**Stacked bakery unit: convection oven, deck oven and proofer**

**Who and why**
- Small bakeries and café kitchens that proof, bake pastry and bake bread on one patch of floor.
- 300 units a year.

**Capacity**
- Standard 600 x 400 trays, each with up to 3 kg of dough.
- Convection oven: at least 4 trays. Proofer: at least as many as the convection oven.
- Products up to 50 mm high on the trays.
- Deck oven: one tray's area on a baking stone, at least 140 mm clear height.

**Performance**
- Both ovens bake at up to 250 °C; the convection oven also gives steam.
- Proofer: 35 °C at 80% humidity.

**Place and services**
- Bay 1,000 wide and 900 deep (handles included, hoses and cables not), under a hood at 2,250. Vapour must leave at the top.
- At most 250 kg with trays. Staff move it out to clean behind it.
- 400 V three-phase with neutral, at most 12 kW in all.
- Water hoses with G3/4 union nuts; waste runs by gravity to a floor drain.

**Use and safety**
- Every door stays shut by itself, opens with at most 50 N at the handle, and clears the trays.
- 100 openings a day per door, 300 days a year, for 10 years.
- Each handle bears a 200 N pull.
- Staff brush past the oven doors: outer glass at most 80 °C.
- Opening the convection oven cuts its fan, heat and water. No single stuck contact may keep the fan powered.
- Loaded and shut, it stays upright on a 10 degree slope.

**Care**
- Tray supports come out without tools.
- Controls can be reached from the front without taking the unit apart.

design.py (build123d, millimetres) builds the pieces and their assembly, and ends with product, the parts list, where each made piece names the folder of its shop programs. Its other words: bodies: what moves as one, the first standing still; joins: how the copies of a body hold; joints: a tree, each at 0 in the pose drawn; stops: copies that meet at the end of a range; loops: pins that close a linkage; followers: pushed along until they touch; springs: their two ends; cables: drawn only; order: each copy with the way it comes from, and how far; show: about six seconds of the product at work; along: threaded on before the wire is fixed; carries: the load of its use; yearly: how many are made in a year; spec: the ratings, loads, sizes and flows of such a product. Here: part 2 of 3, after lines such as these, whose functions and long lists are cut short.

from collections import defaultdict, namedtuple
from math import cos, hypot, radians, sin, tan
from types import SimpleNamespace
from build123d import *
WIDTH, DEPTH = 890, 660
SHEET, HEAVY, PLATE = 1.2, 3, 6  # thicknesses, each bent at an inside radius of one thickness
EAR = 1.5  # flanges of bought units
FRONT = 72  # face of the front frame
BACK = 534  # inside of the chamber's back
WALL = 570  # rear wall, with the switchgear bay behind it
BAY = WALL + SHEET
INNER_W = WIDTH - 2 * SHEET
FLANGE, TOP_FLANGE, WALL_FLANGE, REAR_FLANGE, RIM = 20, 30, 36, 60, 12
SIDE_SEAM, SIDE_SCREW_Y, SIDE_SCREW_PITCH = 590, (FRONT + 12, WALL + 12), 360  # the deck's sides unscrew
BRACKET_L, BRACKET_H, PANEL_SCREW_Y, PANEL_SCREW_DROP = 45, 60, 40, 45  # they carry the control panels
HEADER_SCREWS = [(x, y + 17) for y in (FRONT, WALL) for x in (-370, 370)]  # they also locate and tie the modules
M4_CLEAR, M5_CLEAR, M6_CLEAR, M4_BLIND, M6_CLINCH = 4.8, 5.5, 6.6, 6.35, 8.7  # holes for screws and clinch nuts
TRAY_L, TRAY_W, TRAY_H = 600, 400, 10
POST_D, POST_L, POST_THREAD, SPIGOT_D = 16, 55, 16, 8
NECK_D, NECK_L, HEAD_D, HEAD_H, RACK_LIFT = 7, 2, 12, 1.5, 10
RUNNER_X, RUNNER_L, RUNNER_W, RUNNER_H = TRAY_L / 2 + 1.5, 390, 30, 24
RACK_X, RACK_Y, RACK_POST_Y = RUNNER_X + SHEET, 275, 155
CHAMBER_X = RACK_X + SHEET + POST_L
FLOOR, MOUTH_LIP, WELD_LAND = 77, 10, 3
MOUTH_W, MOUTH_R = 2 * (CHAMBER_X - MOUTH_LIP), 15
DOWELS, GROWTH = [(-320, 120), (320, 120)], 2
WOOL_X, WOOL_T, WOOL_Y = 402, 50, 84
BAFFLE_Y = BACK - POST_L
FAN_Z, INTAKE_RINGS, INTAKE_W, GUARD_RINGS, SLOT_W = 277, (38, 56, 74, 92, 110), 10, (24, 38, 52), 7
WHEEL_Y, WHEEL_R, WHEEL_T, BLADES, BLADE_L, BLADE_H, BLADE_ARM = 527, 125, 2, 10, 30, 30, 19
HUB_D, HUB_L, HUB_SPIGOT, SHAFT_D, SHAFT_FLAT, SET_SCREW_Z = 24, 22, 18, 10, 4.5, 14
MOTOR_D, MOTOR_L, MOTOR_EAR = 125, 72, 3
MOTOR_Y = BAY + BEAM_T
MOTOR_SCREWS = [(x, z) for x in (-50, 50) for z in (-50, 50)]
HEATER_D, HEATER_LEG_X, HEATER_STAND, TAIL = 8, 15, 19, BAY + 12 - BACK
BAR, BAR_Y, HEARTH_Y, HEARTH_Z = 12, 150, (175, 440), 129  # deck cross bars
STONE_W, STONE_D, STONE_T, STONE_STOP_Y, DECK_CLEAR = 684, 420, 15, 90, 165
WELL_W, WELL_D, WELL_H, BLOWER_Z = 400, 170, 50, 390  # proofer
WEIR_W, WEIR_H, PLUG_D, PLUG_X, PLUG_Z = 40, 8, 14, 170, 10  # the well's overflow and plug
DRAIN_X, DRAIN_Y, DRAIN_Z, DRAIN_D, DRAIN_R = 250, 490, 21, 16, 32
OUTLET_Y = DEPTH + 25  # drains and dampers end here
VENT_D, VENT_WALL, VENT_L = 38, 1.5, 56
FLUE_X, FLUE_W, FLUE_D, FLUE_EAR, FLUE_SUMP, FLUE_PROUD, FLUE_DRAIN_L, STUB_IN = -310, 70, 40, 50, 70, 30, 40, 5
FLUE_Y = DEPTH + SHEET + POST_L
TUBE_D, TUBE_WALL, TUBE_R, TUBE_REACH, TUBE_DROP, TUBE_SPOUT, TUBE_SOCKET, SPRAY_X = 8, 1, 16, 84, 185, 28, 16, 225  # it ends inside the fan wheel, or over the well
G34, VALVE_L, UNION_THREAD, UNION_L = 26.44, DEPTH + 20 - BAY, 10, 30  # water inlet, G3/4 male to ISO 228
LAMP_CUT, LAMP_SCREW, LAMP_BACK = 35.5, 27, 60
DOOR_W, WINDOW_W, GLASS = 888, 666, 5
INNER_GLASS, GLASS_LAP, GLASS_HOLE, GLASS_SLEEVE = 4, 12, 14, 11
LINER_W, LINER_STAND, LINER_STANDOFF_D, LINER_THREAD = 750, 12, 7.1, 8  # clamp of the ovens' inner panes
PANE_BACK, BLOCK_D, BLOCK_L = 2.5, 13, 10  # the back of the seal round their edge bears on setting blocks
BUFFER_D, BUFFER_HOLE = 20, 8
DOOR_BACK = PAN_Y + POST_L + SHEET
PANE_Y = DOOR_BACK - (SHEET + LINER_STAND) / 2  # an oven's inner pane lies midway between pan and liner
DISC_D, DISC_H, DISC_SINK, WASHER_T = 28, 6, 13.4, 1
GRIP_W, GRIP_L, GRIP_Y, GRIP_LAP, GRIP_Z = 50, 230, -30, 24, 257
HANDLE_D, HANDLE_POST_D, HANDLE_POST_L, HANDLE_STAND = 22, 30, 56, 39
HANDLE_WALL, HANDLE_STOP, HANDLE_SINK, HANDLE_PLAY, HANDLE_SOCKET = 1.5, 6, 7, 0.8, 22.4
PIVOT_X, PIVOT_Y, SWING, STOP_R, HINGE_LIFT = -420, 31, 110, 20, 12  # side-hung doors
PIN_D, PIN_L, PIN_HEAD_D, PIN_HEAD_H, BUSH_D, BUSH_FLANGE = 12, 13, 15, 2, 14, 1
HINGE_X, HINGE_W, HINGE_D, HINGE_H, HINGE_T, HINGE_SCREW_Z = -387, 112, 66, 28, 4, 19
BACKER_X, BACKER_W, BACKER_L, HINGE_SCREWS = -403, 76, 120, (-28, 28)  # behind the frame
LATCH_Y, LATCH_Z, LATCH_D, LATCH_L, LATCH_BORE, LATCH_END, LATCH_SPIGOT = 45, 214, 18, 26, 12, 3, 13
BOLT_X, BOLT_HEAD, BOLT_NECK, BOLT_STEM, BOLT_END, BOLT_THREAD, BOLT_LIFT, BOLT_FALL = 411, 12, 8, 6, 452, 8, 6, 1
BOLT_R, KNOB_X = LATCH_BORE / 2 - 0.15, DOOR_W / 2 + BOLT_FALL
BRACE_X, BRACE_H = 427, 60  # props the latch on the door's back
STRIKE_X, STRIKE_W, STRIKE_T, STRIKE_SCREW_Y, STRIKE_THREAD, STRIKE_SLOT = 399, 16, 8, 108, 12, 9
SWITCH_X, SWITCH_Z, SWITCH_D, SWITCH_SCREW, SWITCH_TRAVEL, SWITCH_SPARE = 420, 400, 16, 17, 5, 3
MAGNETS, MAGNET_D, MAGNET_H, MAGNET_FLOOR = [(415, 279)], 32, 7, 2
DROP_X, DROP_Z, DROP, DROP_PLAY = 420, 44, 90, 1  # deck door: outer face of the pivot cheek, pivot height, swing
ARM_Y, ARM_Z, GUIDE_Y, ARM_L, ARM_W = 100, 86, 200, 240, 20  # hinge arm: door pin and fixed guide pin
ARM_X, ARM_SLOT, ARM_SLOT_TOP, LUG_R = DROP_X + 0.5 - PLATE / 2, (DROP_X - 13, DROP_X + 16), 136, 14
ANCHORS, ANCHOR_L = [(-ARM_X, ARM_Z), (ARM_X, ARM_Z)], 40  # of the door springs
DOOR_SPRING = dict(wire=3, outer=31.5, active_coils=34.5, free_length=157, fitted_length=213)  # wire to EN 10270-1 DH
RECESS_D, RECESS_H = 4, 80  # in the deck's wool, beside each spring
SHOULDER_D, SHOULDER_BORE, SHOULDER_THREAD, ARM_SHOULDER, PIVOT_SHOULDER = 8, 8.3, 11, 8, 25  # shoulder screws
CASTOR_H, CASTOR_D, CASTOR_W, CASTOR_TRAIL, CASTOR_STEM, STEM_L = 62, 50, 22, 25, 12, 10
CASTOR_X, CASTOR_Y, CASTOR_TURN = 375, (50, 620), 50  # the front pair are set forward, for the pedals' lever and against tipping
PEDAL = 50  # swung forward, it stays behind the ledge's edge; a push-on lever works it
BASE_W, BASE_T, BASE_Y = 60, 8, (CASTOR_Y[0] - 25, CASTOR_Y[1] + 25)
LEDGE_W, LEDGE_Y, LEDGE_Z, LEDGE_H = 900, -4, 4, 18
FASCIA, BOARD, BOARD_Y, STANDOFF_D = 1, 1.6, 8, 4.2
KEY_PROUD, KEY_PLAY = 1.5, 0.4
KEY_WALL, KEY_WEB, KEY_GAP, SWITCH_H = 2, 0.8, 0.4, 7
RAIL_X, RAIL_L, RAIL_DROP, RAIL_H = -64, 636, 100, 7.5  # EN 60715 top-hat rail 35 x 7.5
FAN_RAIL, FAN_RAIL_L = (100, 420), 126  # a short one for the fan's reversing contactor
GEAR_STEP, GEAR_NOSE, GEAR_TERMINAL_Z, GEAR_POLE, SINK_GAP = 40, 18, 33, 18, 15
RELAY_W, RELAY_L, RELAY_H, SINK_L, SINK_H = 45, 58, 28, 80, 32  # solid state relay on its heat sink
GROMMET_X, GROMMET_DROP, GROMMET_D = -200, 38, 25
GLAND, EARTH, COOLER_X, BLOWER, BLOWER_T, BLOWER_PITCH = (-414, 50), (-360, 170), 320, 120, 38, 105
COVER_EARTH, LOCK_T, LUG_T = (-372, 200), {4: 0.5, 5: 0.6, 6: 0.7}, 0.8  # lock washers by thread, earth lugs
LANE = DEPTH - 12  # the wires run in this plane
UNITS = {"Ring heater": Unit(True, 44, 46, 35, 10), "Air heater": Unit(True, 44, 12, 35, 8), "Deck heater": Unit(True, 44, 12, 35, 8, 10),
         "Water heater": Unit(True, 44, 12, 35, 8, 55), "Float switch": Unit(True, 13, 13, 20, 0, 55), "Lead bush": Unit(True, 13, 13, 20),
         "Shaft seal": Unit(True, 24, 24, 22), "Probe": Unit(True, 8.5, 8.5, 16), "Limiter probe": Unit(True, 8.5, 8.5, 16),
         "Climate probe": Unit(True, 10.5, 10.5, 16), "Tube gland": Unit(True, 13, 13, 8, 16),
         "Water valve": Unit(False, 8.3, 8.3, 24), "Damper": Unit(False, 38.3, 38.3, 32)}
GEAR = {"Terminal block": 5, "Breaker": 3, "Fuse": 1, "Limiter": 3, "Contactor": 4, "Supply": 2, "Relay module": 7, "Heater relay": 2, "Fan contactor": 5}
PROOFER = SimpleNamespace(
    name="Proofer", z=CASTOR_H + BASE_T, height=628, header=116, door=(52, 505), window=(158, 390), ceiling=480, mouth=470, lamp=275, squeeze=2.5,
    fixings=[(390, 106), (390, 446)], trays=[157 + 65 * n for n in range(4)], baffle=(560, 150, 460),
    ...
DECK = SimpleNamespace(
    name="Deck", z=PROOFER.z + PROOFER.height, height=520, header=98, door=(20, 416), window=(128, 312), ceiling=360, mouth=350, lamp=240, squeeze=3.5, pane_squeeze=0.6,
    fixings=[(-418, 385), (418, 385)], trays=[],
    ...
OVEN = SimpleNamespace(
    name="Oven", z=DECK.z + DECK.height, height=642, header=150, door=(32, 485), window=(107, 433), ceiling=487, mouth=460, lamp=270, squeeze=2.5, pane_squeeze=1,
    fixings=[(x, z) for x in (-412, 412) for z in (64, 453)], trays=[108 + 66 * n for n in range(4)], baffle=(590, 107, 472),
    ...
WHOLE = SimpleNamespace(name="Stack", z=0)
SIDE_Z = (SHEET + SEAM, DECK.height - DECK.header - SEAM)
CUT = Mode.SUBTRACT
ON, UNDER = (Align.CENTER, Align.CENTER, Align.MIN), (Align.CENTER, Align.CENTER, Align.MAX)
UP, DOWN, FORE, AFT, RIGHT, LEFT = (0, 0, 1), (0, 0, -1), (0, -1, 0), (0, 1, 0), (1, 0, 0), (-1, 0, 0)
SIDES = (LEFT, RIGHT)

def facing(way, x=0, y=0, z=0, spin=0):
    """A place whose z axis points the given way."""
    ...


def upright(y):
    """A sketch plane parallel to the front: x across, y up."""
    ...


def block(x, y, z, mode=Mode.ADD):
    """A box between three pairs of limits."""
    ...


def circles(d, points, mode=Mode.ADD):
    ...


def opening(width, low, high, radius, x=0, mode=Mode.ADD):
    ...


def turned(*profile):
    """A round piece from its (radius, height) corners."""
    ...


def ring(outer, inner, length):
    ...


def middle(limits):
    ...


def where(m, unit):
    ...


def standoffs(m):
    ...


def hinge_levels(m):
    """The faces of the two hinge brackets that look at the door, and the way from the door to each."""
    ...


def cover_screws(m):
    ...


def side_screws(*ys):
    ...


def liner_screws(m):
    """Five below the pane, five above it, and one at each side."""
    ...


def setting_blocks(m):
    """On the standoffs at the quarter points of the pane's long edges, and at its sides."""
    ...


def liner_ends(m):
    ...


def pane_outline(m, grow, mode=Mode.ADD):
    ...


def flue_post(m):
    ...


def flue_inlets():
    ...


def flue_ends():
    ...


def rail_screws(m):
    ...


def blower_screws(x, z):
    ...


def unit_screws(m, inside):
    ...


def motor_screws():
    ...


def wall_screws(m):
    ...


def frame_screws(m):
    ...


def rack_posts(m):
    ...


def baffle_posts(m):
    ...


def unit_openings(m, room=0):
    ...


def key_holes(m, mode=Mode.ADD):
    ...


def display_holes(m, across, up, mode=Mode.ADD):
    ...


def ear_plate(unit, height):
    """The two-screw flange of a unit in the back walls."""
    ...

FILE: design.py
def make_latch_bolt():
    """From its tip: round nose, spring guide that ends the lift, and a stem with M6 for the knob."""
    r, stem, neck, end = BOLT_R, BOLT_STEM / 2, DOOR_W / 2 - LATCH_END - BOLT_LIFT - BOLT_X, BOLT_END - BOLT_X
    with BuildPart() as bolt:
        with BuildSketch(Plane.XZ):
            with BuildLine():
                RadiusArc((0, 0), (r, r), -r)
                Polyline((r, r), (r, BOLT_HEAD), (BOLT_NECK / 2, BOLT_HEAD), (BOLT_NECK / 2, neck), (stem, neck), (stem, end - 0.7), (stem - 0.7, end), (0, end), (0, 0))
            make_face()
        revolve(axis=Axis.Z)
    return bolt.part


# ---------------------------------------------------------------- control panels, about the panel's middle, z to the front

def make_fascia(m):
    with BuildPart() as fascia:
        with BuildSketch():
            RectangleRounded(*m.panel[2:], 2)
            key_holes(m, CUT)
            with Locations(*m.displays), GridLocations(m.digit[0], 0, 4, 1):
                RectangleRounded(0.85 * m.digit[0], m.digit[1] + 1.5, 1, mode=CUT)
        extrude(amount=FASCIA)
    return fascia.part


def make_display_window(m):
    """Stuck on the fascia's back, it seals the digits' openings."""
    with BuildPart() as window:
        with BuildSketch():
            RectangleRounded(4 * m.digit[0] + 4.4, m.digit[1] + 6.4, 1)
        extrude(amount=FASCIA)
    return window.part


def make_keymat(m):
    """Hollow silicone keys, each on a thin web over its switch."""
    base = BOARD_Y - SHEET
    with BuildPart() as mat:
        with BuildSketch():
            RectangleRounded(m.panel[2] + 4, m.panel[3] + 4, 3)
            display_holes(m, 1, 6, CUT)
            circles(STANDOFF_D + 0.4, standoffs(m), CUT)
        extrude(amount=base)
        for grow, height, mode in ((0, BOARD_Y + FASCIA + KEY_PROUD, Mode.ADD), (KEY_WALL, base - KEY_WEB, CUT), (-KEY_WALL, SWITCH_H + KEY_GAP, CUT)):
            with BuildSketch():
                for x, z, w, h in m.keys:
                    with Locations((x, z)):
                        RectangleRounded(w + 2 * grow, h + 2 * grow, max(m.key_r + grow, 1))
            extrude(amount=height, mode=mode)
    return mat.part


def make_board(m):
    with BuildPart() as board:
        with BuildSketch():
            Rectangle(m.panel[2] + 4, m.panel[3] + 4)
            circles(3.2, standoffs(m), CUT)
        extrude(amount=BOARD)
    return board.part


# ---------------------------------------------------------------- bought pieces

def make_outer_pane(m):
    with BuildPart() as pane:
        with BuildSketch(upright(GLASS)):
            opening(DOOR_W, m.door[0] + 1, m.door[1], 2)
            circles(GLASS_HOLE, m.fixings, CUT)
        extrude(amount=GLASS)
    return pane.part


def make_inner_pane(m):
    x, y = WINDOW_W / 2 + GLASS_LAP, DOOR_BACK - SHEET if m is PROOFER else PANE_Y + INNER_GLASS / 2
    with BuildPart() as pane:
        block((-x, x), (y - INNER_GLASS, y), (m.window[0] - GLASS_LAP, m.window[1] + GLASS_LAP))
    return pane.part


def make_pane_seal(m):
    """A U section round the inner pane's edge; pan and liner each squeeze one leg."""
    with BuildPart() as seal:
        with BuildSketch(upright(PANE_Y)):
            pane_outline(m, PANE_BACK)
            opening(WINDOW_W, *m.window, 4, mode=CUT)
        extrude(amount=(LINER_STAND - SHEET) / 2 + m.pane_squeeze, both=True)  # the silicone one's hollow legs are drawn solid
        add(make_inner_pane(m), mode=CUT)
    return seal.part


def make_door_felt(m):
    """It fills the room between pan and liner, outside the pane's seal."""
    with BuildPart() as felt:
        with BuildSketch(upright(DOOR_BACK - SHEET)):
            opening(LINER_W, *liner_ends(m), 4)
            pane_outline(m, PANE_BACK + 1, CUT)
            circles(LINER_STANDOFF_D, liner_screws(m), CUT)
            circles(BLOCK_D + 1, setting_blocks(m), CUT)
        extrude(amount=LINER_STAND - SHEET)
    return felt.part


def make_liner_standoff():
    """Closed at its flush head, so that no steam passes its thread."""
    r, floor = LINER_STANDOFF_D / 2, LINER_STAND - LINER_THREAD - 1.5
    return turned((0, 0), (r, 0), (r, LINER_STAND), (2, LINER_STAND), (2, floor), (0, floor))


def make_buffer():
    r, neck, height = BUFFER_D / 2, BUFFER_HOLE / 2, FRONT - DOOR_BACK
    return turned((0, -6), (neck - 1, -6), (neck + 0.8, -SHEET), (neck, -SHEET), (neck, 0), (r, 0), (r - 2, height), (0, height))


def make_well_plug():
    r = PLUG_D / 2
    return turned((0, -8), (r - 0.5, -8), (r + 0.2, -SHEET), (r + 0.2, 0), (r + 2, 0), (r + 2, 3), (4, 3), (4, 12), (r, 12), (r, 16), (0, 16))


def make_gasket(m):
    """An edge profile that grips the lip of the mouth."""
    with BuildPart() as gasket:
        for y, depth, outer, inner in ((FRONT, FRONT - DOOR_BACK + m.squeeze, 10, -3), (FRONT + SHEET, SHEET, 0, -3), (FRONT + SHEET + 2, 2, 3, -3)):
            with BuildSketch(upright(y)):
                for grow, mode in ((outer, Mode.ADD), (inner, CUT)):
                    opening(MOUTH_W + 2 * grow, FLOOR + MOUTH_LIP - grow, m.mouth + grow, MOUTH_R + grow, mode=mode)
            extrude(amount=depth)
    return gasket.part


def spring_recesses(m):
    if m is DECK:
        for side in (-1, 1):
            block((side * (WOOL_X - RECESS_D), side * WOOL_X), (GUIDE_Y, WALL), (ARM_Z - RECESS_H / 2, ARM_Z + RECESS_H / 2), CUT)


def make_wool_wrap(m):
    x, end = CHAMBER_X + SHEET + WELD_LAND, BACK + SHEET + WELD_LAND
    with BuildPart() as wool:
        block((-WOOL_X, WOOL_X), (WOOL_Y, end), (FLOOR - WOOL_T, m.ceiling + WOOL_T))
        block((-x, x), (WOOL_Y, end), (FLOOR - SHEET, m.ceiling + SHEET), CUT)
        block((x, x + 9), (WOOL_Y, RACK_Y), (m.lamp - 5, m.lamp + 5), CUT)  # the blanket gives way to the lamp's nuts
        with Locations(facing(RIGHT, x, RACK_Y, m.lamp)):
            Cylinder(LAMP_SCREW + 5, WOOL_T, align=ON, mode=CUT)
        spring_recesses(m)
        if m is OVEN:
            block((DRAIN_X - DRAIN_D / 2, DRAIN_X + DRAIN_D / 2), (DRAIN_Y - DRAIN_D / 2, end), (0, FLOOR), CUT)
    return wool.part


def make_wool_slab(m):
    with BuildPart() as wool:
        block((-WOOL_X, WOOL_X), (BACK + SHEET + WELD_LAND, WALL), (FLOOR - WOOL_T, m.ceiling + WOOL_T))
        with BuildSketch(upright(WALL)):
            unit_openings(m)
            circles(POST_D, DOWELS)
            circles(10, unit_screws(m, True) + wall_screws(m))
            if m is OVEN:
                circles(DRAIN_D, [(DRAIN_X, DRAIN_Z)])
        extrude(amount=WALL - BACK, mode=CUT)
        spring_recesses(m)
    return wool.part


def make_tray():
    with BuildPart() as tray:
        with BuildSketch():
            RectangleRounded(TRAY_L - 26, TRAY_W - 26, 12)
        extrude(amount=TRAY_H, taper=-20)
        with BuildSketch(Plane.XY.offset(1)):
            RectangleRounded(TRAY_L - 27.5, TRAY_W - 27.5, 11)
        extrude(amount=TRAY_H, taper=-20, mode=CUT)
        with BuildSketch(Plane.XY.offset(TRAY_H - 7)):  # rolled rim
            RectangleRounded(TRAY_L, TRAY_W, 25)
            RectangleRounded(TRAY_L - 24.6, TRAY_W - 24.6, 12.7, mode=CUT)
        extrude(amount=7)
    return tray.part


def make_stone():
    with BuildPart() as stone:
        Box(STONE_W, STONE_D, STONE_T, align=ON)
    return stone.part

def element(path):
    with BuildPart() as rod:
        with BuildSketch(Plane(path @ 0, z_dir=path % 0)):
            Circle(HEATER_D / 2)
        sweep(path=path)
    return rod.part

def make_ring_heater(unit, radii):
    """Loops round one centre, on one flange."""
    with BuildPart() as heater:
        add(ear_plate(unit, UNITS[unit].height + 14))
        for r in radii:
            y, z, x = middle((radii[0], radii[-1])) - r, HEATER_STAND, 2 * HEATER_LEG_X
            with BuildLine(mode=Mode.PRIVATE) as path:
                for side in (-1, 1):
                    FilletPolyline((side * HEATER_LEG_X, y, -TAIL), (side * HEATER_LEG_X, y, z), (side * x, y, z), radius=12)
                    ThreePointArc((side * x, y, z), (side * (x + r), y + r, z), (side * x, y + 2 * r, z))
                Line((-x, y + 2 * r, z), (x, y + 2 * r, z))
            add(element(path.wire()))
    return heater.part


def make_flat_heater(unit, half):
    """A level element from the corners of its right half."""
    points = [(HEATER_LEG_X, 0, -TAIL)] + [(x, 0, z) for x, z in half]
    with BuildLine() as path:
        FilletPolyline(*points, *[(-x, y, z) for x, y, z in reversed(points)], radius=HEATER_LEG_X - 1)
    with BuildPart() as heater:
        add(ear_plate(unit, 26))
        add(element(path.wire()))
    return heater.part


def make_deck_heater():
    near, far, pitch = 60, BACK - BAR_Y + 25, 88
    passes = [(pitch * (3.5 - n), z) for n in range(4) for z in ((far, near) if n % 2 else (near if n else 30, far))]
    return make_flat_heater("Deck heater", [(HEATER_LEG_X, 30)] + passes)


def make_probe(unit):
    with BuildPart() as probe:
        add(ear_plate(unit, 20))
        Cylinder(5 if unit == "Climate probe" else 2, 35, align=ON)
        Cylinder(UNITS[unit].width / 2 - 0.25, TAIL + 4, align=UNDER)
    return probe.part


def make_float_switch():
    with BuildPart() as switch:
        add(ear_plate("Float switch", 22))
        Cylinder(6, TAIL, align=UNDER)
        Cylinder(5, 25, align=ON)
        block((-8, 8), (-8, 8), (25, 70))
    return switch.part


def make_lead_bush():
    with BuildPart() as bush:
        add(ear_plate("Lead bush", 22))
        Cylinder(6, TAIL, align=UNDER)
        Hole(4)
    return bush.part


def make_tube_gland():
    with BuildPart() as gland:
        add(ear_plate("Tube gland", 48))
        Cylinder(9, 6, align=ON)
        Hole(TUBE_D / 2)
    return gland.part


def make_shaft_seal():
    with BuildPart() as seal:
        add(ear_plate("Shaft seal", 36))
        Cylinder(UNITS["Shaft seal"].width / 2 - 0.25, 14, align=UNDER)
        Hole(SHAFT_D / 2 + 0.02)
    return seal.part


def make_water_valve():
    with BuildPart() as valve:
        add(ear_plate("Water valve", 30))
        add(nut(TUBE_D, 14, 20))  # compression nut, in reach from the bay
        with Locations((0, 0, 20)):
            Cylinder(G34 / 2, VALVE_L - 20, align=ON)
        block((-15, 15), (-48, -10), (20, 52))  # coil
        block((-15, 15), (-15, -13.5), (0, 20))  # bracket
        Cylinder(TUBE_D / 2 - TUBE_WALL, VALVE_L, align=ON, mode=CUT)
        Cylinder(TUBE_D / 2, TUBE_SOCKET, align=ON, mode=CUT)
    return valve.part


def make_damper():
    length, bore = OUTLET_Y - BAY, VENT_D + 0.2
    with BuildPart() as damper:
        add(ear_plate("Damper", 50))
        Cylinder(bore / 2 + 2, length, align=ON)
        block((-20, 20), (18, 58), (20, 52))  # actuator
        Cylinder(bore / 2, length, align=ON, mode=CUT)
        block((-0.5, 0.5), (-bore / 2 - 1, bore / 2 + 1), (24, 58))  # butterfly, open
    return damper.part


def make_motor():
    with BuildPart() as motor:
        with BuildSketch():
            for angle in (45, -45):
                SlotCenterToCenter(2 * hypot(*MOTOR_SCREWS[0]), 18, rotation=angle)
            circles(M4_CLEAR, MOTOR_SCREWS, CUT)
        extrude(amount=MOTOR_EAR)
        Cylinder(MOTOR_D / 2, MOTOR_L, align=ON)
        Cylinder(SHAFT_D / 2, 20, align=ON, mode=CUT)
    return motor.part


def make_motor_shaft():
    with BuildPart() as shaft:
        with Locations((0, 0, WHEEL_Y - WHEEL_T - MOTOR_Y - 20)):
            Cylinder(SHAFT_D / 2 - 0.01, MOTOR_Y + 20 - WHEEL_Y + WHEEL_T + HUB_L, align=ON)
        block((SHAFT_FLAT, SHAFT_D), (-SHAFT_D, SHAFT_D), (SET_SCREW_Z - 6, HUB_L), CUT)
    return shaft.part


def make_blower():
    with BuildPart() as fan:
        with BuildSketch():
            RectangleRounded(BLOWER, BLOWER, 6)
            Circle(BLOWER / 2 - 2, mode=CUT)
            circles(4.3, blower_screws(0, 0), CUT)
            Circle(26)
            with PolarLocations(BLOWER / 3, 5):
                Rectangle(BLOWER / 3 - 2, 3)
        extrude(amount=BLOWER_T)
    return fan.part


def make_lamp():
    with BuildPart() as lamp:
        add(turned((0, -LAMP_BACK), (12, -LAMP_BACK), (LAMP_CUT / 2 - 0.2, -35), (LAMP_CUT / 2 - 0.2, 0), (LAMP_SCREW + 6, 0),
                   (LAMP_SCREW + 6, 1.5), (21, 1.5), (19, 18), (14, 22), (0, 22)))
        with Locations((0, -LAMP_SCREW), (0, LAMP_SCREW)):
            Hole(2.4)
    return lamp.part


def make_door_switch():
    with BuildPart() as switch:
        with BuildSketch():
            SlotCenterToCenter(2 * SWITCH_SCREW, SWITCH_D + 4, rotation=90)
            circles(M4_CLEAR, [(0, -SWITCH_SCREW), (0, SWITCH_SCREW)], CUT)
        extrude(amount=1.5)
        Cylinder(SWITCH_D / 2, 36, align=UNDER)
        Cylinder(3.55, 2 * (20 + SWITCH_SPARE), mode=CUT)
    return switch.part


def make_switch_plunger():
    tip = FRONT - DOOR_BACK
    return turned((0, -20), (3.5, -20), (3.5, tip), (0, tip))


def make_magnet():
    r, bore = MAGNET_D / 2, M4_CLEAR / 2
    return turned((bore, 0), (r, 0), (r, MAGNET_H), (4.5, MAGNET_H), (4.5, MAGNET_FLOOR), (bore, MAGNET_FLOOR))


def rail_body(half, high, depth):
    """A block that clips on the top-hat rail."""
    block((-half, half), (-high / 2, high / 2), (-3.5, depth))
    block((-half, half), (-17.6, 17.6), (-1.1, 0), CUT)
    block((-half, half), (-17, 17), (-3.5, -1.1), CUT)


def make_gear(unit):
    """A unit of switchgear, with a row of terminals above and below its nose."""
    half = GEAR[unit] * GEAR_POLE / 2 - 0.25
    with BuildPart() as gear:
        rail_body(half, 84, GEAR_STEP)
        block((-half, half), (-22.5, 22.5), (GEAR_STEP, GEAR_STEP + GEAR_NOSE))
    return gear.part


def make_heater_relay():
    with BuildPart() as relay:
        rail_body(RELAY_W / 2, SINK_L, SINK_H)
        block((-RELAY_W / 2, RELAY_W / 2), (-RELAY_L / 2, RELAY_L / 2), (SINK_H, SINK_H + RELAY_H))
    return relay.part


def make_rail(length, holes):
    with BuildPart() as rail:
        x = (-length / 2, length / 2)
        block(x, (-13.5, 13.5), (0, RAIL_H))
        block(x, (-17.5, 17.5), (RAIL_H - 1, RAIL_H))
        block(x, (-12.5, 12.5), (1, RAIL_H), CUT)
        with GridLocations((length - 16) / (holes - 1), 0, holes, 1):
            Hole(M4_CLEAR / 2)
    return rail.part


def make_display(m):
    with BuildPart() as display:
        Box(4 * m.digit[0], m.digit[1] + 5, BOARD_Y - SHEET, align=ON)
    return display.part


def make_castor_head():
    r = CASTOR_STEM / 2
    return turned((0, -10), (r, -10), (r, -5), (19, -5), (19, -1), (18, 0), (r, 0), (r, STEM_L), (0, STEM_L))


def make_castor_fork(brake):
    axle = (CASTOR_TRAIL, CASTOR_D / 2 - CASTOR_H)
    with BuildPart() as fork:
        with BuildSketch(Plane.XZ):
            with Locations((0, -9)):
                Rectangle(38, 8)
            circles(16, [axle])
            make_hull()
        extrude(amount=CASTOR_W / 2 + 3, both=True)
        block((-CASTOR_D, CASTOR_D), (-CASTOR_W / 2 - 0.5, CASTOR_W / 2 + 0.5), (-CASTOR_H, -10), CUT)
        with Locations(facing(FORE, axle[0], 0, axle[1])):
            Cylinder(4, CASTOR_W + 10)
        if brake:
            block((15, PEDAL), (-CASTOR_W / 2, CASTOR_W / 2), (-10, -8))  # pedal
        Hole(CASTOR_STEM / 2 + 0.05, 11)
    return fork.part


def make_castor_wheel():
    with BuildPart() as wheel:
        with Locations(facing(FORE, CASTOR_TRAIL, 0, CASTOR_D / 2 - CASTOR_H)):
            Cylinder(CASTOR_D / 2, CASTOR_W)
            fillet(wheel.edges().filter_by(GeomType.CIRCLE), 4)
            Hole(4.05)
    return wheel.part


def screw(d, length, head_d, head_h, key, dome=0.5):
    """A screw whose head bears on z = 0, with a hexagon socket."""
    with BuildPart() as part:
        add(turned((0, -length), (d / 2 - 0.5, -length), (d / 2, 0.5 - length), (d / 2, 0), (head_d / 2, 0),
                   (head_d / 2, head_h - dome), (head_d / 2 - dome, head_h), (0, head_h)))
        with BuildSketch(Plane.XY.offset(head_h)):
            RegularPolygon(key / 2, 6, major_radius=False)
        extrude(amount=-head_h / 2, mode=CUT)
    return part.part


def make_disc_screw():
    with BuildPart() as part:
        add(turned((0, -25), (3, -25), (3, -3.7), (6.7, 0), (0, 0)))
        with BuildSketch():
            RegularPolygon(2, 6, major_radius=False)
        extrude(amount=-2.5, mode=CUT)
    return part.part


def make_shoulder_screw(shoulder, head_h):
    """From the shoulder's end: M6 below, shoulder and head above."""
    with BuildPart() as part:
        add(Pos(0, 0, shoulder) * screw(SHOULDER_D - 0.04, shoulder, 13, head_h, 4))
        Cylinder(3, SHOULDER_THREAD, align=UNDER)
    return part.part


def nut(d, flats, height):
    with BuildPart() as part:
        with BuildSketch():
            RegularPolygon(flats / 2, 6, major_radius=False)
            Circle(d / 2, mode=CUT)
        extrude(amount=height)
    return part.part


def clinch_nut(d, shank, body, height):
    return turned((d / 2, -0.9), (shank / 2, -0.9), (shank / 2, 0), (body / 2, 0), (body / 2, height), (d / 2, height))


def make_blind_nut():
    """A clinch nut with a closed end, so that neither steam nor water passes its thread."""
    shank = M4_BLIND / 2  # its knurl and undercut, into which the sheet flows, are drawn plain
    return turned((2, -0.9), (shank, -0.9), (shank, 0), (4.4, 0), (4.4, 2.1), (2.6, 2.1), (2.6, 11.2), (0, 11.2), (0, 9), (2, 9))


def make_gland():
    with BuildPart() as gland:
        add(nut(17, 30, 8))
        add(turned((8.5, -9), (12.5, -9), (12.5, 8), (14.5, 8), (14.5, 24), (10, 30), (7, 30), (7, 8), (8.5, 8)))
    return gland.part


def make_grommet():
    r = GROMMET_D / 2
    return turned((r - 3, -2), (r + 2, -2), (r + 2, 0), (r, 0), (r, SHEET), (r + 2, SHEET), (r + 2, SHEET + 2), (r - 3, SHEET + 2))


def make_earth_lug():
    with BuildPart() as lug:
        add(ring(10, 5.3, LUG_T))
        block((4, 20), (-2.5, 2.5), (0, LUG_T))
        block((10, 20), (-2.5, 2.5), (0, 5))  # crimp barrel
    return lug.part


def make_hose_union():
    bore = TUBE_D / 2 - TUBE_WALL
    with BuildPart() as union:
        add(nut(G34, 30, UNION_THREAD))
        add(turned((bore, UNION_THREAD), (15, UNION_THREAD), (15, UNION_THREAD + 3), (6, UNION_THREAD + 3), (6, UNION_L), (bore, UNION_L)))
    return union.part


def make_latch_knob():
    deep = BOLT_END - KNOB_X
    return turned((3, 0), (11, 0), (11, 7), (9, 10), (0, 10), (0, deep), (3, deep))


def make_hinge_bush():
    bore, r = PIN_D / 2 + 0.02, BUSH_D / 2 + 0.02
    return turned((bore, -BUSH_FLANGE), (10, -BUSH_FLANGE), (10, 0), (r, 0), (r, 6), (bore, 6))


def make_glass_washer():
    bore, r = M6_CLEAR / 2, GLASS_SLEEVE / 2
    return turned((bore, -GLASS), (r, -GLASS), (r, 0), (13, 0), (13, WASHER_T), (bore, WASHER_T))


def make_spring_anchor():
    """An eye bolt to DIN 444, threaded up to its eye. It screws through the rear wall to set the spring's pull, and a nut locks it."""
    eye = ARM_Y + ARM_L + DOOR_SPRING["fitted_length"] - BAY
    with BuildPart() as anchor:
        add(turned((0, eye), (3, eye), (3, eye + ANCHOR_L), (0, eye + ANCHOR_L)))
        with Locations(facing(RIGHT, 0, 0, eye)):
            Cylinder(7, 7)
            Hole(3)
    return anchor.part


# ---------------------------------------------------------------- assembly: places, joins and order

AT, JOINS, CABLES, HERE = defaultdict(list), [], [], [Location()]
LATCH = ["Latch bolt-1", "Latch knob-1"]
FAR, THREAD_IN = 950, 30  # ways in: from outside, and of a screw


class Group:
    """A sub-assembly of one module. Fitting a piece places its copies, joins them and adds a step to the order."""

    def __init__(self, m, name):
        self.m, self.name, self.steps, self.copies = m, f"{m.name} {name}", [], []

    def step(self, names, way, travel):
        move = {"path": way} if isinstance(way, list) else {"from": way, "travel": travel}
        self.steps.append({"put": names, **(move if self.steps and way else {})})

    def fit(self, piece, places=HERE, way=None, travel=FAR, **joins):
        piece = piece.replace("*", self.m.name)
        names = [f"{piece}-{len(AT[piece]) + n + 1}" for n in range(len(places))]
        AT[piece] += [Pos(0, 0, self.m.z) * place for place in places]
        JOINS.extend([name, other, how] for how, others in joins.items() for other in others for name in names)
        self.copies += names
        self.step(names, way, travel)
        return names

    def take(self, group, way=None, travel=FAR):
        first = not self.steps
        self.steps.append({"group": group.name, "steps": group.steps})
        self.step(["@" + group.name], None if first else way, travel)
        self.copies += group.copies

    def on(self, piece, way, y, points, travel=FAR, **joins):
        """Copies that stand on a wall at y, and come from the way they face."""
        return self.fit(piece, [facing(way, x, y, z) for x, z in points], way, travel, **joins)

    def locked(self, piece, d, way, y, points):
        """Screws on toothed washers."""
        self.on(f"Lock washer M{d}", way, y, points)
        self.on(piece, way, y + way[1] * LOCK_T[d], points)

    def earth(self, way, y, at):
        """Toothed washer, ring terminal and nut on an earth stud."""
        for piece, rise in (("Lock washer M5", 0), ("Earth lug", LOCK_T[5]), ("Nut M5", LOCK_T[5] + LUG_T)):
            self.on(piece, way, y + way[1] * rise, [at])

    def blower(self, piece, way, y, at):
        """A fan that is bolted on the face of a sheet at y."""
        self.on(piece, way, y, [at])
        self.on("Fan screw", FORE if way == AFT else AFT, y - way[1] * SHEET, blower_screws(*at))
        self.on("Lock nut M4", way, y + way[1] * BLOWER_T, blower_screws(*at))


def cross_wall(m, piece, y):
    group = Group(m, piece[2:])
    wall = group.fit(piece)
    group.fit("Clinch nut M6", [facing(DOWN, x, at, m.height - 2 * SHEET) for x, at in HEADER_SCREWS if y < at < y + TOP_FLANGE], DOWN, press=wall)
    if m is DECK:
        for way in SIDES:
            group.fit("Blind nut", [facing(way, way[0] * (SHEET - INNER_W / 2), *at) for at in side_screws(SIDE_SCREW_Y[y == WALL])], way, 100, press=wall)
    return group, wall


def weld_chamber(m):
    """Posts, pipes, floor, ceiling and frame are TIG-welded steam-tight."""
    chamber = Group(m, "chamber")
    wall = chamber.fit("* chamber wall")
    chamber.on("Blind nut", AFT, BACK + SHEET, unit_screws(m, True), press=wall)
    chamber.fit("Blind nut", [facing(RIGHT, CHAMBER_X + SHEET, RACK_Y + y, m.lamp) for y in (-LAMP_SCREW, LAMP_SCREW)], RIGHT, press=wall)
    chamber.on("Post", AFT, BACK + SHEET, DOWELS, weld=wall)
    if m is DECK:
        bars = [(BAR_Y, FLOOR), (BAR_Y, HEARTH_Z + STONE_T + DECK_CLEAR)] + [(STONE_STOP_Y, HEARTH_Z - BAR / 2)] + [(y, HEARTH_Z - BAR) for y in HEARTH_Y]
        m.bars = [chamber.fit("Cross bar", [Pos(0, y, z)], UP if y > BAR_Y else FORE, weld=wall)[0] for y, z in bars]
    else:
        chamber.on("Post", FORE, BACK, baffle_posts(m), weld=wall)
        m.pegs = {-way[0]: chamber.fit("Rack post", [facing(way, -way[0] * CHAMBER_X, RACK_Y + y, z) for y, z in rack_posts(m)], way, 200, weld=wall) for way in SIDES}
    if m is not PROOFER:
        m.vent = chamber.on("Vent pipe", AFT, BACK, where(m, "Damper"), weld=wall)
    floor = chamber.fit("Chamber plate" if m is DECK else "Drain floor", [Pos(0, 0, FLOOR - SHEET)], DOWN, weld=wall)
    if m is PROOFER:
        m.well = chamber.fit("Water well", [facing(AFT, 0, BACK - WELL_D, FLOOR + WELL_H / 2)], FORE, weld=wall + floor)
    ceiling = chamber.fit("Chamber plate", [Pos(0, 0, m.ceiling)], UP, weld=wall)
    front, m.frame = cross_wall(m, "* front frame", FRONT)
    if m is not DECK:
        front.on("Blind nut", AFT, FRONT + SHEET, frame_screws(m), press=m.frame)
        front.fit("Hinge backer", [facing((0, 0, -way), BACKER_X, 0, z + way * HINGE_SCREW_Z) for z, way in hinge_levels(m)], AFT, weld=m.frame)
    for way in SIDES:
        bracket, place = Group(m, f"bracket {way[0] + 2}"), facing(way, -way[0] * INNER_W / 2, PANEL_SCREW_Y, m.height - PANEL_SCREW_DROP)
        angle = bracket.fit("Panel bracket", [place])
        bracket.fit("Blind nut", [place * Pos(0, 0, SHEET)], way, press=angle)
        front.take(bracket, FORE)
        JOINS.append(angle + m.frame + ["weld"])
    chamber.take(front, FORE)
    JOINS.extend([m.frame[0], other, "weld"] for other in wall + floor + ceiling)
    if m is OVEN:
        chamber.fit("Strike", [Pos(0, 0, LATCH_Z)], AFT)
    if m is not PROOFER:
        chamber.fit("* wool wrap", way=AFT)
    if m is not DECK:
        chamber.fit("Drain pipe", [Pos(DRAIN_X, DRAIN_Y)], DOWN, weld=floor)
    if m is not PROOFER:
        chamber.fit("* wool slab", way=AFT)
    return chamber

def weld_casing(m):
    """Lapped flanges are spot-welded, the rest is TIG-welded."""
    body = Group(m, "module")
    shell = body.fit("* shell")
    body.on("Blind nut", FORE, DEPTH - SHEET, cover_screws(m), press=shell)
    if m is PROOFER:
        body.fit("Base rail", [Pos(x, 0) for x in (-CASTOR_X, CASTOR_X)], DOWN, weld=shell)
    rear, m.wall = cross_wall(m, "* rear wall", WALL)
    rear.on("Blind nut", FORE, WALL, wall_screws(m), press=m.wall)
    if m is DECK:
        rear.on("Clinch nut M6", FORE, WALL, ANCHORS, press=m.wall)
    rear.fit("Earth stud", [facing(AFT, EARTH[0], WALL, EARTH[1])], FORE, press=m.wall)
    if m is OVEN:
        rear.fit("Motor beam", way=AFT, weld=m.wall)  # spot-welded along both edges of its web and across its ends
    body.take(rear, UP)
    JOINS.append(m.wall + shell + ["weld"])
    if m is DECK:
        for side in (-1, 1):
            pivot = Group(m, f"pivot {side + 2}")
            rail = pivot.fit("Hinge rail", [Pos(side * (DROP_X - 1.5 * PLATE), 0)])
            pivot.fit("Pivot cheek", [Pos(side * (DROP_X - PLATE / 2), 0)], (side, 0, 0), weld=rail)
            body.take(pivot, FORE)
            JOINS.extend(rail + other + ["weld"] for other in (shell, m.wall))
    body.take(weld_chamber(m), FORE)
    JOINS.append(m.frame + shell + ["weld"])
    if m is PROOFER:
        body.fit("Drip ledge", [Pos(0, (FRONT + LEDGE_Y) / 2, LEDGE_Z)], FORE, weld=m.frame)
    return body


def fit_chamber(m, body):
    """Heaters, sensors, fan, water and what carries the food."""
    for name, x, z in m.units:
        if UNITS[name].inside:
            lift = UNITS[name].lift
            body.fit(name, [facing(FORE, x, BACK, z)], [(0, -TAIL - 5, 0), (0, 0, lift), (0, -FAR, 0)] if lift else FORE)
    for x, z in unit_screws(m, True):
        covered = m is DECK or m is PROOFER and z < FLOOR + WELL_H
        body.fit("Screw M4", [facing(FORE, x, BACK - EAR, z)], [(0, -12, 0), (0, 0, 170 - z), (0, -FAR, 0)] if covered else FORE)
    body.fit("Lamp", [facing(LEFT, CHAMBER_X, RACK_Y, m.lamp)], [(-200, 0, 0), (0, -FAR, 0)])
    body.fit("Screw M4", [facing(LEFT, CHAMBER_X - EAR, RACK_Y + y, m.lamp) for y in (-LAMP_SCREW, LAMP_SCREW)], LEFT, THREAD_IN)
    outside = {}
    for name, x, z in m.units:
        if not UNITS[name].inside:
            outside[name] = body.on(name, AFT, BAY, [(x, z)])
    body.on("Screw M4", AFT, BAY + EAR, unit_screws(m, False))
    if m is OVEN:
        body.on("Motor", AFT, MOTOR_Y, [(0, FAN_Z)])
        body.fit("Motor shaft", [facing(FORE, 0, WHEEL_Y - WHEEL_T, FAN_Z)], AFT)
        body.steps[-1]["put"] += body.steps.pop(-2)["put"]
        body.locked("Motor screw", 4, AFT, MOTOR_Y + MOTOR_EAR, motor_screws())
        fan = Group(m, "fan")  # welded on a mandrel, then balanced on it with the set screw tight, by grinding the rims of ring and arms
        wheel = fan.on("Fan wheel", FORE, WHEEL_Y, [(0, FAN_Z)])
        fan.on("Fan hub", FORE, WHEEL_Y - WHEEL_T, [(0, FAN_Z)], weld=wheel)
        fan.on("Fan ring", FORE, WHEEL_Y - BLADE_H, [(0, FAN_Z)], weld=wheel)
        body.take(fan, FORE)
        body.fit("Set screw", [facing(RIGHT, SHAFT_FLAT + 8, WHEEL_Y - WHEEL_T - SET_SCREW_Z, FAN_Z)], RIGHT, 15)
    for x, z in where(m, "Water valve"):  # the compression nut swages its olive on the tube
        body.fit("Water tube", [facing(FORE, x, BAY, z, 180 if m is OVEN else -90)], FORE, crimp=outside["Water valve"])
    if m is OVEN:
        body.fit("Baffle", [Pos(0, BAFFLE_Y)], [(0, -100, 0), (0, 0, -16), (0, -FAR, 0)])
    if m is PROOFER:
        duct = Group(m, "duct")
        duct.fit("Air duct", [Pos(0, BAFFLE_Y)])
        duct.blower("Duct fan", AFT, BAFFLE_Y, (0, BLOWER_Z))
        body.take(duct, FORE)
        body.fit("Well plug", [facing(FORE, PLUG_X, BACK - WELL_D, FLOOR + PLUG_Z)], [(0, -20, 0), (0, 0, 20), (0, -FAR, 0)], press=m.well)
    if m is DECK:
        body.fit("Stone", [Pos(0, STONE_STOP_Y + BAR / 2 + 1 + STONE_D / 2, HEARTH_Z)], [(0, 0, BAR), (0, -FAR, 0)], rests=m.bars[3:])
    else:
        body.locked("Button screw", 6, FORE, BAFFLE_Y - SHEET, baffle_posts(m))
        m.runners = []
        for way in SIDES:
            rack, place = Group(m, f"rack {way[0] + 2}"), Pos(0, RACK_Y) * Rot(0, 0, -90 * way[0])
            plate = rack.fit("* rack", [place * Pos(0, RACK_X)])
            m.runners.append(rack.fit("Runner", [place * Pos(0, RACK_X - RUNNER_W / 2, z - SHEET) for z in m.trays], (-way[0], 0, 0), weld=plate))
            body.take(rack, [(0, 0, RACK_LIFT), (-16 * way[0], 0, 0), (0, -FAR, 0)])
            JOINS.extend(plate + [peg, "rests"] for peg in m.pegs[way[0]])
    if m is not DECK:
        for z, *runners in zip(m.trays, *m.runners):
            drawn = m is OVEN and z == m.trays[2]
            body.fit("Tray", [Pos(0, FRONT + TRAY_W / 2, z)], FORE, rests=[] if drawn else runners)
    body.fit("* gasket", way=FORE)
    if m.buffers:
        body.on("Buffer", FORE, FRONT, m.buffers, snap=m.frame)


def build_door(m):
    """Posts and fittings are TIG-welded before the glass goes in."""
    door = Group(m, "door")
    pan_ = door.fit("* door pan")
    if m is DECK:
        for side in (-1, 1):
            door.fit("Door lug", [Pos(side * (DROP_X + DROP_PLAY + PLATE / 2), 0)], [(-side * (PLATE + 1), 0, 0), (0, 0, 24), (0, -FAR, 0)], weld=pan_)
        door.fit("Glass trim", [Pos(0, 0, m.door[0])], DOWN, weld=pan_)
    else:
        for z, way in zip(m.door, (1, -1)):
            corner, seat = Group(m, f"corner {way + 2}"), z + way * (SHEET + PLATE)
            plate = corner.fit("Pin plate", [Pos(0, 0, min(seat, z + way * SHEET))])
            corner.fit("Hinge pin", [facing((0, 0, -way), PIVOT_X, PIVOT_Y + y, seat) for y in (0, STOP_R)], (0, 0, way), weld=plate)
            door.take(corner, [(0, 0, 28 * way), (0, -FAR, 0)])
            JOINS.append(plate + pan_ + ["weld"])
    door.on("Post", FORE, DOOR_BACK - SHEET, m.fixings, weld=pan_)
    if m is OVEN:
        inside = [(-60, 0, 0), (0, -FAR, 0)]
        barrel = door.fit("Latch body", [facing(RIGHT, DOOR_W / 2 - LATCH_L, LATCH_Y, LATCH_Z)], inside, weld=pan_)
        door.fit("Latch brace", [Pos(BRACE_X, 0, LATCH_Z)], inside, weld=barrel + pan_)
        door.fit("Grip", [facing(AFT, DOOR_W / 2 + HEAVY - GRIP_W / 2, GRIP_Y, GRIP_Z)], RIGHT, weld=pan_)
        door.fit("Latch spring", [facing(RIGHT, BOLT_X + BOLT_HEAD, LATCH_Y, LATCH_Z)], inside)
        door.fit("Latch bolt", [facing(RIGHT, BOLT_X, LATCH_Y, LATCH_Z)], inside)
        door.fit("Latch knob", [facing(RIGHT, KNOB_X, LATCH_Y, LATCH_Z)], RIGHT)
    if m is PROOFER:
        door.fit("* inner pane", way=FORE, glue=pan_)  # silicone; this door stays cool, and is sealed
    else:
        door.on("Liner standoff", FORE, DOOR_BACK, liner_screws(m), press=pan_)
        door.on("Setting block", FORE, DOOR_BACK - SHEET, setting_blocks(m))
        glazing = Group(m, "glazing")
        glazing.fit("* inner pane")
        glazing.fit("* pane seal" if m is OVEN else "* pane tape", way=FORE)
        door.take(glazing, FORE)
        for piece in ("* door felt", "* door liner"):
            door.fit(piece, way=FORE)
        door.on("Screw M4", FORE, DOOR_BACK - LINER_STAND - SHEET, liner_screws(m))
    front = Group(m, "door front")
    face = front.fit("* door face", glue=pan_ * (m is PROOFER))
    front.fit("* outer pane", way=FORE, glue=face)
    door.take(front, {"Oven": LEFT, "Deck": UP, "Proofer": FORE}[m.name])
    door.on("Glass washer", FORE, 0, m.fixings)
    if m is OVEN:
        door.on("Glass disc", FORE, -WASHER_T, m.fixings)
        door.on("Disc screw", FORE, -WASHER_T - DISC_H, m.fixings)  # in thread locker
    else:
        handle, (first, second), way = Group(m, "handle"), m.fixings, RIGHT if m is DECK else UP
        bar = handle.fit("* handle bar", [facing(way, first[0], -WASHER_T - HANDLE_STAND, first[1]) * Pos(0, 0, HANDLE_STOP + HANDLE_PLAY)])
        for (x, z), sign in ((first, -1), (second, 1)):
            handle.fit("Handle post", [facing(FORE, x, -WASHER_T, z, 90 * (1 + sign + way[2]))], tuple(sign * n for n in way), glue=bar)
        door.take(handle, FORE)
        door.on("Handle screw", FORE, HANDLE_SINK - WASHER_T - HANDLE_POST_L, m.fixings)  # in thread locker
    m.door_copies = [name for name in door.copies if name not in LATCH]
    return door


def hang_deck_door(body):
    """Springs, arms and their screws all go in from the sides, and the side panels close over them."""
    for way, (x, z) in zip(SIDES, ANCHORS):
        body.fit("Spring anchor", [facing(AFT, x, BAY, z)], [(0, -ANCHOR_L, 0), (way[0] * FAR, 0, 0)])
        body.on("Nut M6", AFT, BAY, [(x, z)], THREAD_IN)
        body.fit("Door spring", [facing(AFT, x, ARM_Y + ARM_L, z)], [(0, -12, 0), (way[0] * FAR, 0, 0)])
        body.fit("Hinge arm", [Pos(x, ARM_Y, z)], FORE)
        body.fit("Guide screw", [facing(way, way[0] * (DROP_X - PLATE), GUIDE_Y, z)], way)
    body.take(build_door(DECK), FORE)
    for way, place in zip(SIDES, (facing(DOWN, z=sum(SIDE_Z)), Location())):
        body.fit("Pivot screw", [facing(way, way[0] * DROP_X, PIVOT_Y, DROP_Z)], way)
        body.fit("Arm screw", [facing(way, way[0] * (ARM_X + PLATE / 2), ARM_Y, ARM_Z)], way)
        body.fit("Deck side", [place], way)
        body.fit("Screw M4", [facing(way, way[0] * WIDTH / 2, y, z) for y, z in side_screws(*SIDE_SCREW_Y)], way)


def hang_side_door(m, body):
    lifted = [(0, 0, HINGE_LIFT), (0, -FAR, 0)]
    if m is OVEN:
        body.fit("Strike screw", [facing(RIGHT, WIDTH / 2, STRIKE_SCREW_Y, LATCH_Z)], RIGHT)
        body.on("Door switch", FORE, FRONT, [(SWITCH_X, SWITCH_Z)])
        body.on("Switch plunger", FORE, FRONT, [(SWITCH_X, SWITCH_Z)])
        body.steps[-1]["put"] += body.steps.pop(-2)["put"]
        body.on("Screw M4", FORE, FRONT - EAR, frame_screws(m))
    else:
        body.on("Magnet pad", FORE, FRONT, MAGNETS)
        body.on("Magnet", FORE, DOOR_BACK + MAGNET_H, MAGNETS)
        body.on("Long screw M4", FORE, DOOR_BACK + MAGNET_H - MAGNET_FLOOR, MAGNETS)  # it sets the magnet level; in thread locker
    for (z, sign), name in zip(hinge_levels(m), ("Lower hinge", "Upper hinge")):
        hinge, way = Group(m, name.lower()), (0, 0, sign)
        bracket = hinge.fit(name, [facing(way, HINGE_X, 0, z)])
        hinge.fit("Hinge bush", [facing(way, PIVOT_X, PIVOT_Y, z)], (0, 0, -sign), press=bracket)
        body.take(hinge, lifted if sign > 0 else FORE)
        body.locked("Screw M5", 5, FORE, FRONT - HINGE_T, [(BACKER_X + x, z + sign * HINGE_SCREW_Z) for x in HINGE_SCREWS])
        if sign < 0:
            body.take(build_door(m), lifted)


def gear_places(m):
    x, places = RAIL_X - RAIL_L / 2 + 12, []
    for unit in m.gear:
        x += SINK_GAP * (unit == "Heater relay")  # air passes its heat sink
        places.append((unit, x + GEAR[unit] * GEAR_POLE / 2))
        x += GEAR[unit] * GEAR_POLE
    return places


def fit_controls(m, body):
    z = m.height - RAIL_DROP
    rail = body.on("Rail", AFT, BAY, [(RAIL_X, z)])
    if m is OVEN:
        short = body.on("Fan rail", AFT, BAY, [FAN_RAIL])
    body.on("Screw M4", AFT, BAY + 1, rail_screws(m))
    if m is OVEN:
        body.on("Fan contactor", AFT, BAY + RAIL_H, [FAN_RAIL], snap=short)
    for unit, x in gear_places(m):
        body.on(unit, AFT, BAY + RAIL_H, [(x, z)], snap=rail)
    body.earth(AFT, BAY, EARTH)
    body.on("Grommet", AFT, WALL, [(GROMMET_X, m.height - GROMMET_DROP)])
    body.fit("Grommet", [facing(AFT, GROMMET_X, FRONT, m.height - GROMMET_DROP)], FORE)
    body.on("Cable gland", AFT, DEPTH, [GLAND])
    body.fit("Gland nut", [facing(FORE, GLAND[0], DEPTH - SHEET, GLAND[1])], [(0, -10, 0), (60, 0, 0), (0, FAR, 0)])
    body.fit("* header", way=UP)
    body.fit("Header screw", [Pos(x, y, m.height) for x, y in HEADER_SCREWS[:4 if m is OVEN else 2]], UP)
    head, (x, z, _, _), display = Group(m, "controls"), m.panel, "Large display" if m is PROOFER else "Display"
    digits = [(x + dx, z + dz) for dx, dz in m.displays]
    posts = [(x + dx, z + dz) for dx, dz in standoffs(m)]
    panel = head.fit("* control panel")
    head.fit("Standoff", [facing(AFT, px, 0, pz) for px, pz in posts], FORE, press=panel)
    fascia = head.on("* fascia", FORE, 0, [(x, z)], glue=panel)  # self-adhesive
    head.on(f"{display} window", AFT, 0, digits, glue=fascia)
    head.fit("* keymat", [facing(FORE, x, BOARD_Y, z)], AFT)
    card = Group(m, "board")
    board = card.on("* board", FORE, BOARD_Y + BOARD, [(x, z)])
    card.on(display, FORE, BOARD_Y, digits, solder=board)
    head.take(card, AFT)
    head.on("Board screw", AFT, BOARD_Y + BOARD, posts)
    body.take(head, FORE)
    for way in SIDES:
        body.fit("Screw M4", [facing(way, way[0] * WIDTH / 2, PANEL_SCREW_Y, m.height - PANEL_SCREW_DROP)], way)


def back_cover(m, stack):
    cover = Group(m, "cover")
    sheet = cover.fit("* back cover")
    if m is not PROOFER:
        cover.on("Post", AFT, DEPTH + SHEET, [flue_post(m)], weld=sheet)
    cover.fit("Earth stud", [facing(FORE, COVER_EARTH[0], DEPTH + SHEET, COVER_EARTH[1])], AFT, press=sheet)
    cover.earth(FORE, DEPTH, COVER_EARTH)
    if m is not PROOFER:
        cover.blower("Cooling fan", FORE, DEPTH, (COOLER_X, m.height - RAIL_DROP))
    stack.take(cover, AFT)
    stack.on("Screw M4", AFT, DEPTH + SHEET, cover_screws(m))
    for x, z in where(m, "Water valve"):
        y = BAY + VALVE_L - UNION_THREAD
        stack.on("Hose union", AFT, y, [(x, z)])
        hose(m, [(x, y + UNION_L, z), (x, DEPTH + 110, z)], 12)
        hose(m, [(DRAIN_X, OUTLET_Y - 15, DRAIN_Z), (DRAIN_X, OUTLET_Y + 15, DRAIN_Z), (DRAIN_X + 30 * (m is OVEN), DEPTH + 90, DRAIN_Z)], DRAIN_D + 4)


def fit_flue(stack):
    """Its stubs push into both dampers."""
    flue, low = Group(WHOLE, "flue"), flue_ends()[0]
    plate = flue.fit("Flue plate")
    flue.on("Vent pipe", FORE, FLUE_Y + SHEET + STUB_IN, flue_inlets(), weld=plate)
    duct = flue.fit("Flue", way=AFT, weld=plate)
    flue.fit("Flue drain", [facing(DOWN, FLUE_X, FLUE_Y + FLUE_D / 2, low + SHEET)], DOWN, weld=duct)
    stack.take(flue, AFT)
    for m in (DECK, OVEN):
        stack.m = m
        stack.locked("Button screw", 6, AFT, FLUE_Y + SHEET, [flue_post(m)])
    hose(WHOLE, [(FLUE_X, FLUE_Y + FLUE_D / 2, low - FLUE_DRAIN_L / 2)], DRAIN_D + 4)


def fit_castors(body):
    """Pushed back into its place, the stack swings the front pedals out to their lever; it stands at 10 degrees whichever way the wheels trail."""
    for y, fork in zip(CASTOR_Y, ("Braked fork", "Castor fork")):
        for x in (-CASTOR_X, CASTOR_X):
            place = [Pos(x, y, -BASE_T) * Rot(0, 0, CASTOR_TURN)]
            names = [body.fit(piece, place, DOWN)[0] for piece in ("Castor head", fork, "Castor wheel")]
            body.steps[-3:] = [{**body.steps[-1], "put": names}]
            CASTORS.append((x, y, *names))


def wire(m, colour, start, end, d=2.6):
    """A wire between two ends, each the points from its terminal to the wiring lane; it runs up or down first, then across."""
    corner = [(start[-1][0], LANE, end[-1][2])] if start[-1][1] == end[-1][1] == LANE else []
    points, through = [Vector(p) + (0, 0, m.z) for p in start + corner + end[::-1]], []
    runs = [(a, b) for a, b in zip(points, points[1:]) if (b - a).length > 1]
    for n, (a, b) in enumerate(runs):
        way, bend = (b - a).normalized(), min(4 * d, (b - a).length / 3)
        for p in (a + way * bend * (n > 0), b - way * bend * (n < len(runs) - 1)):
            through.append(["frame", [round(v, 2) for v in p], [round(v, 3) for v in way]])
    CABLES.append({"d": d, "finish": f"{colour} silicone rubber", "through": through})


def hose(m, start, d):
    x, y, _ = start[-1]
    wire(m, "grey", start, [(x, y + 200, d / 2 - m.z), (x, y, d / 2 - m.z)], d)
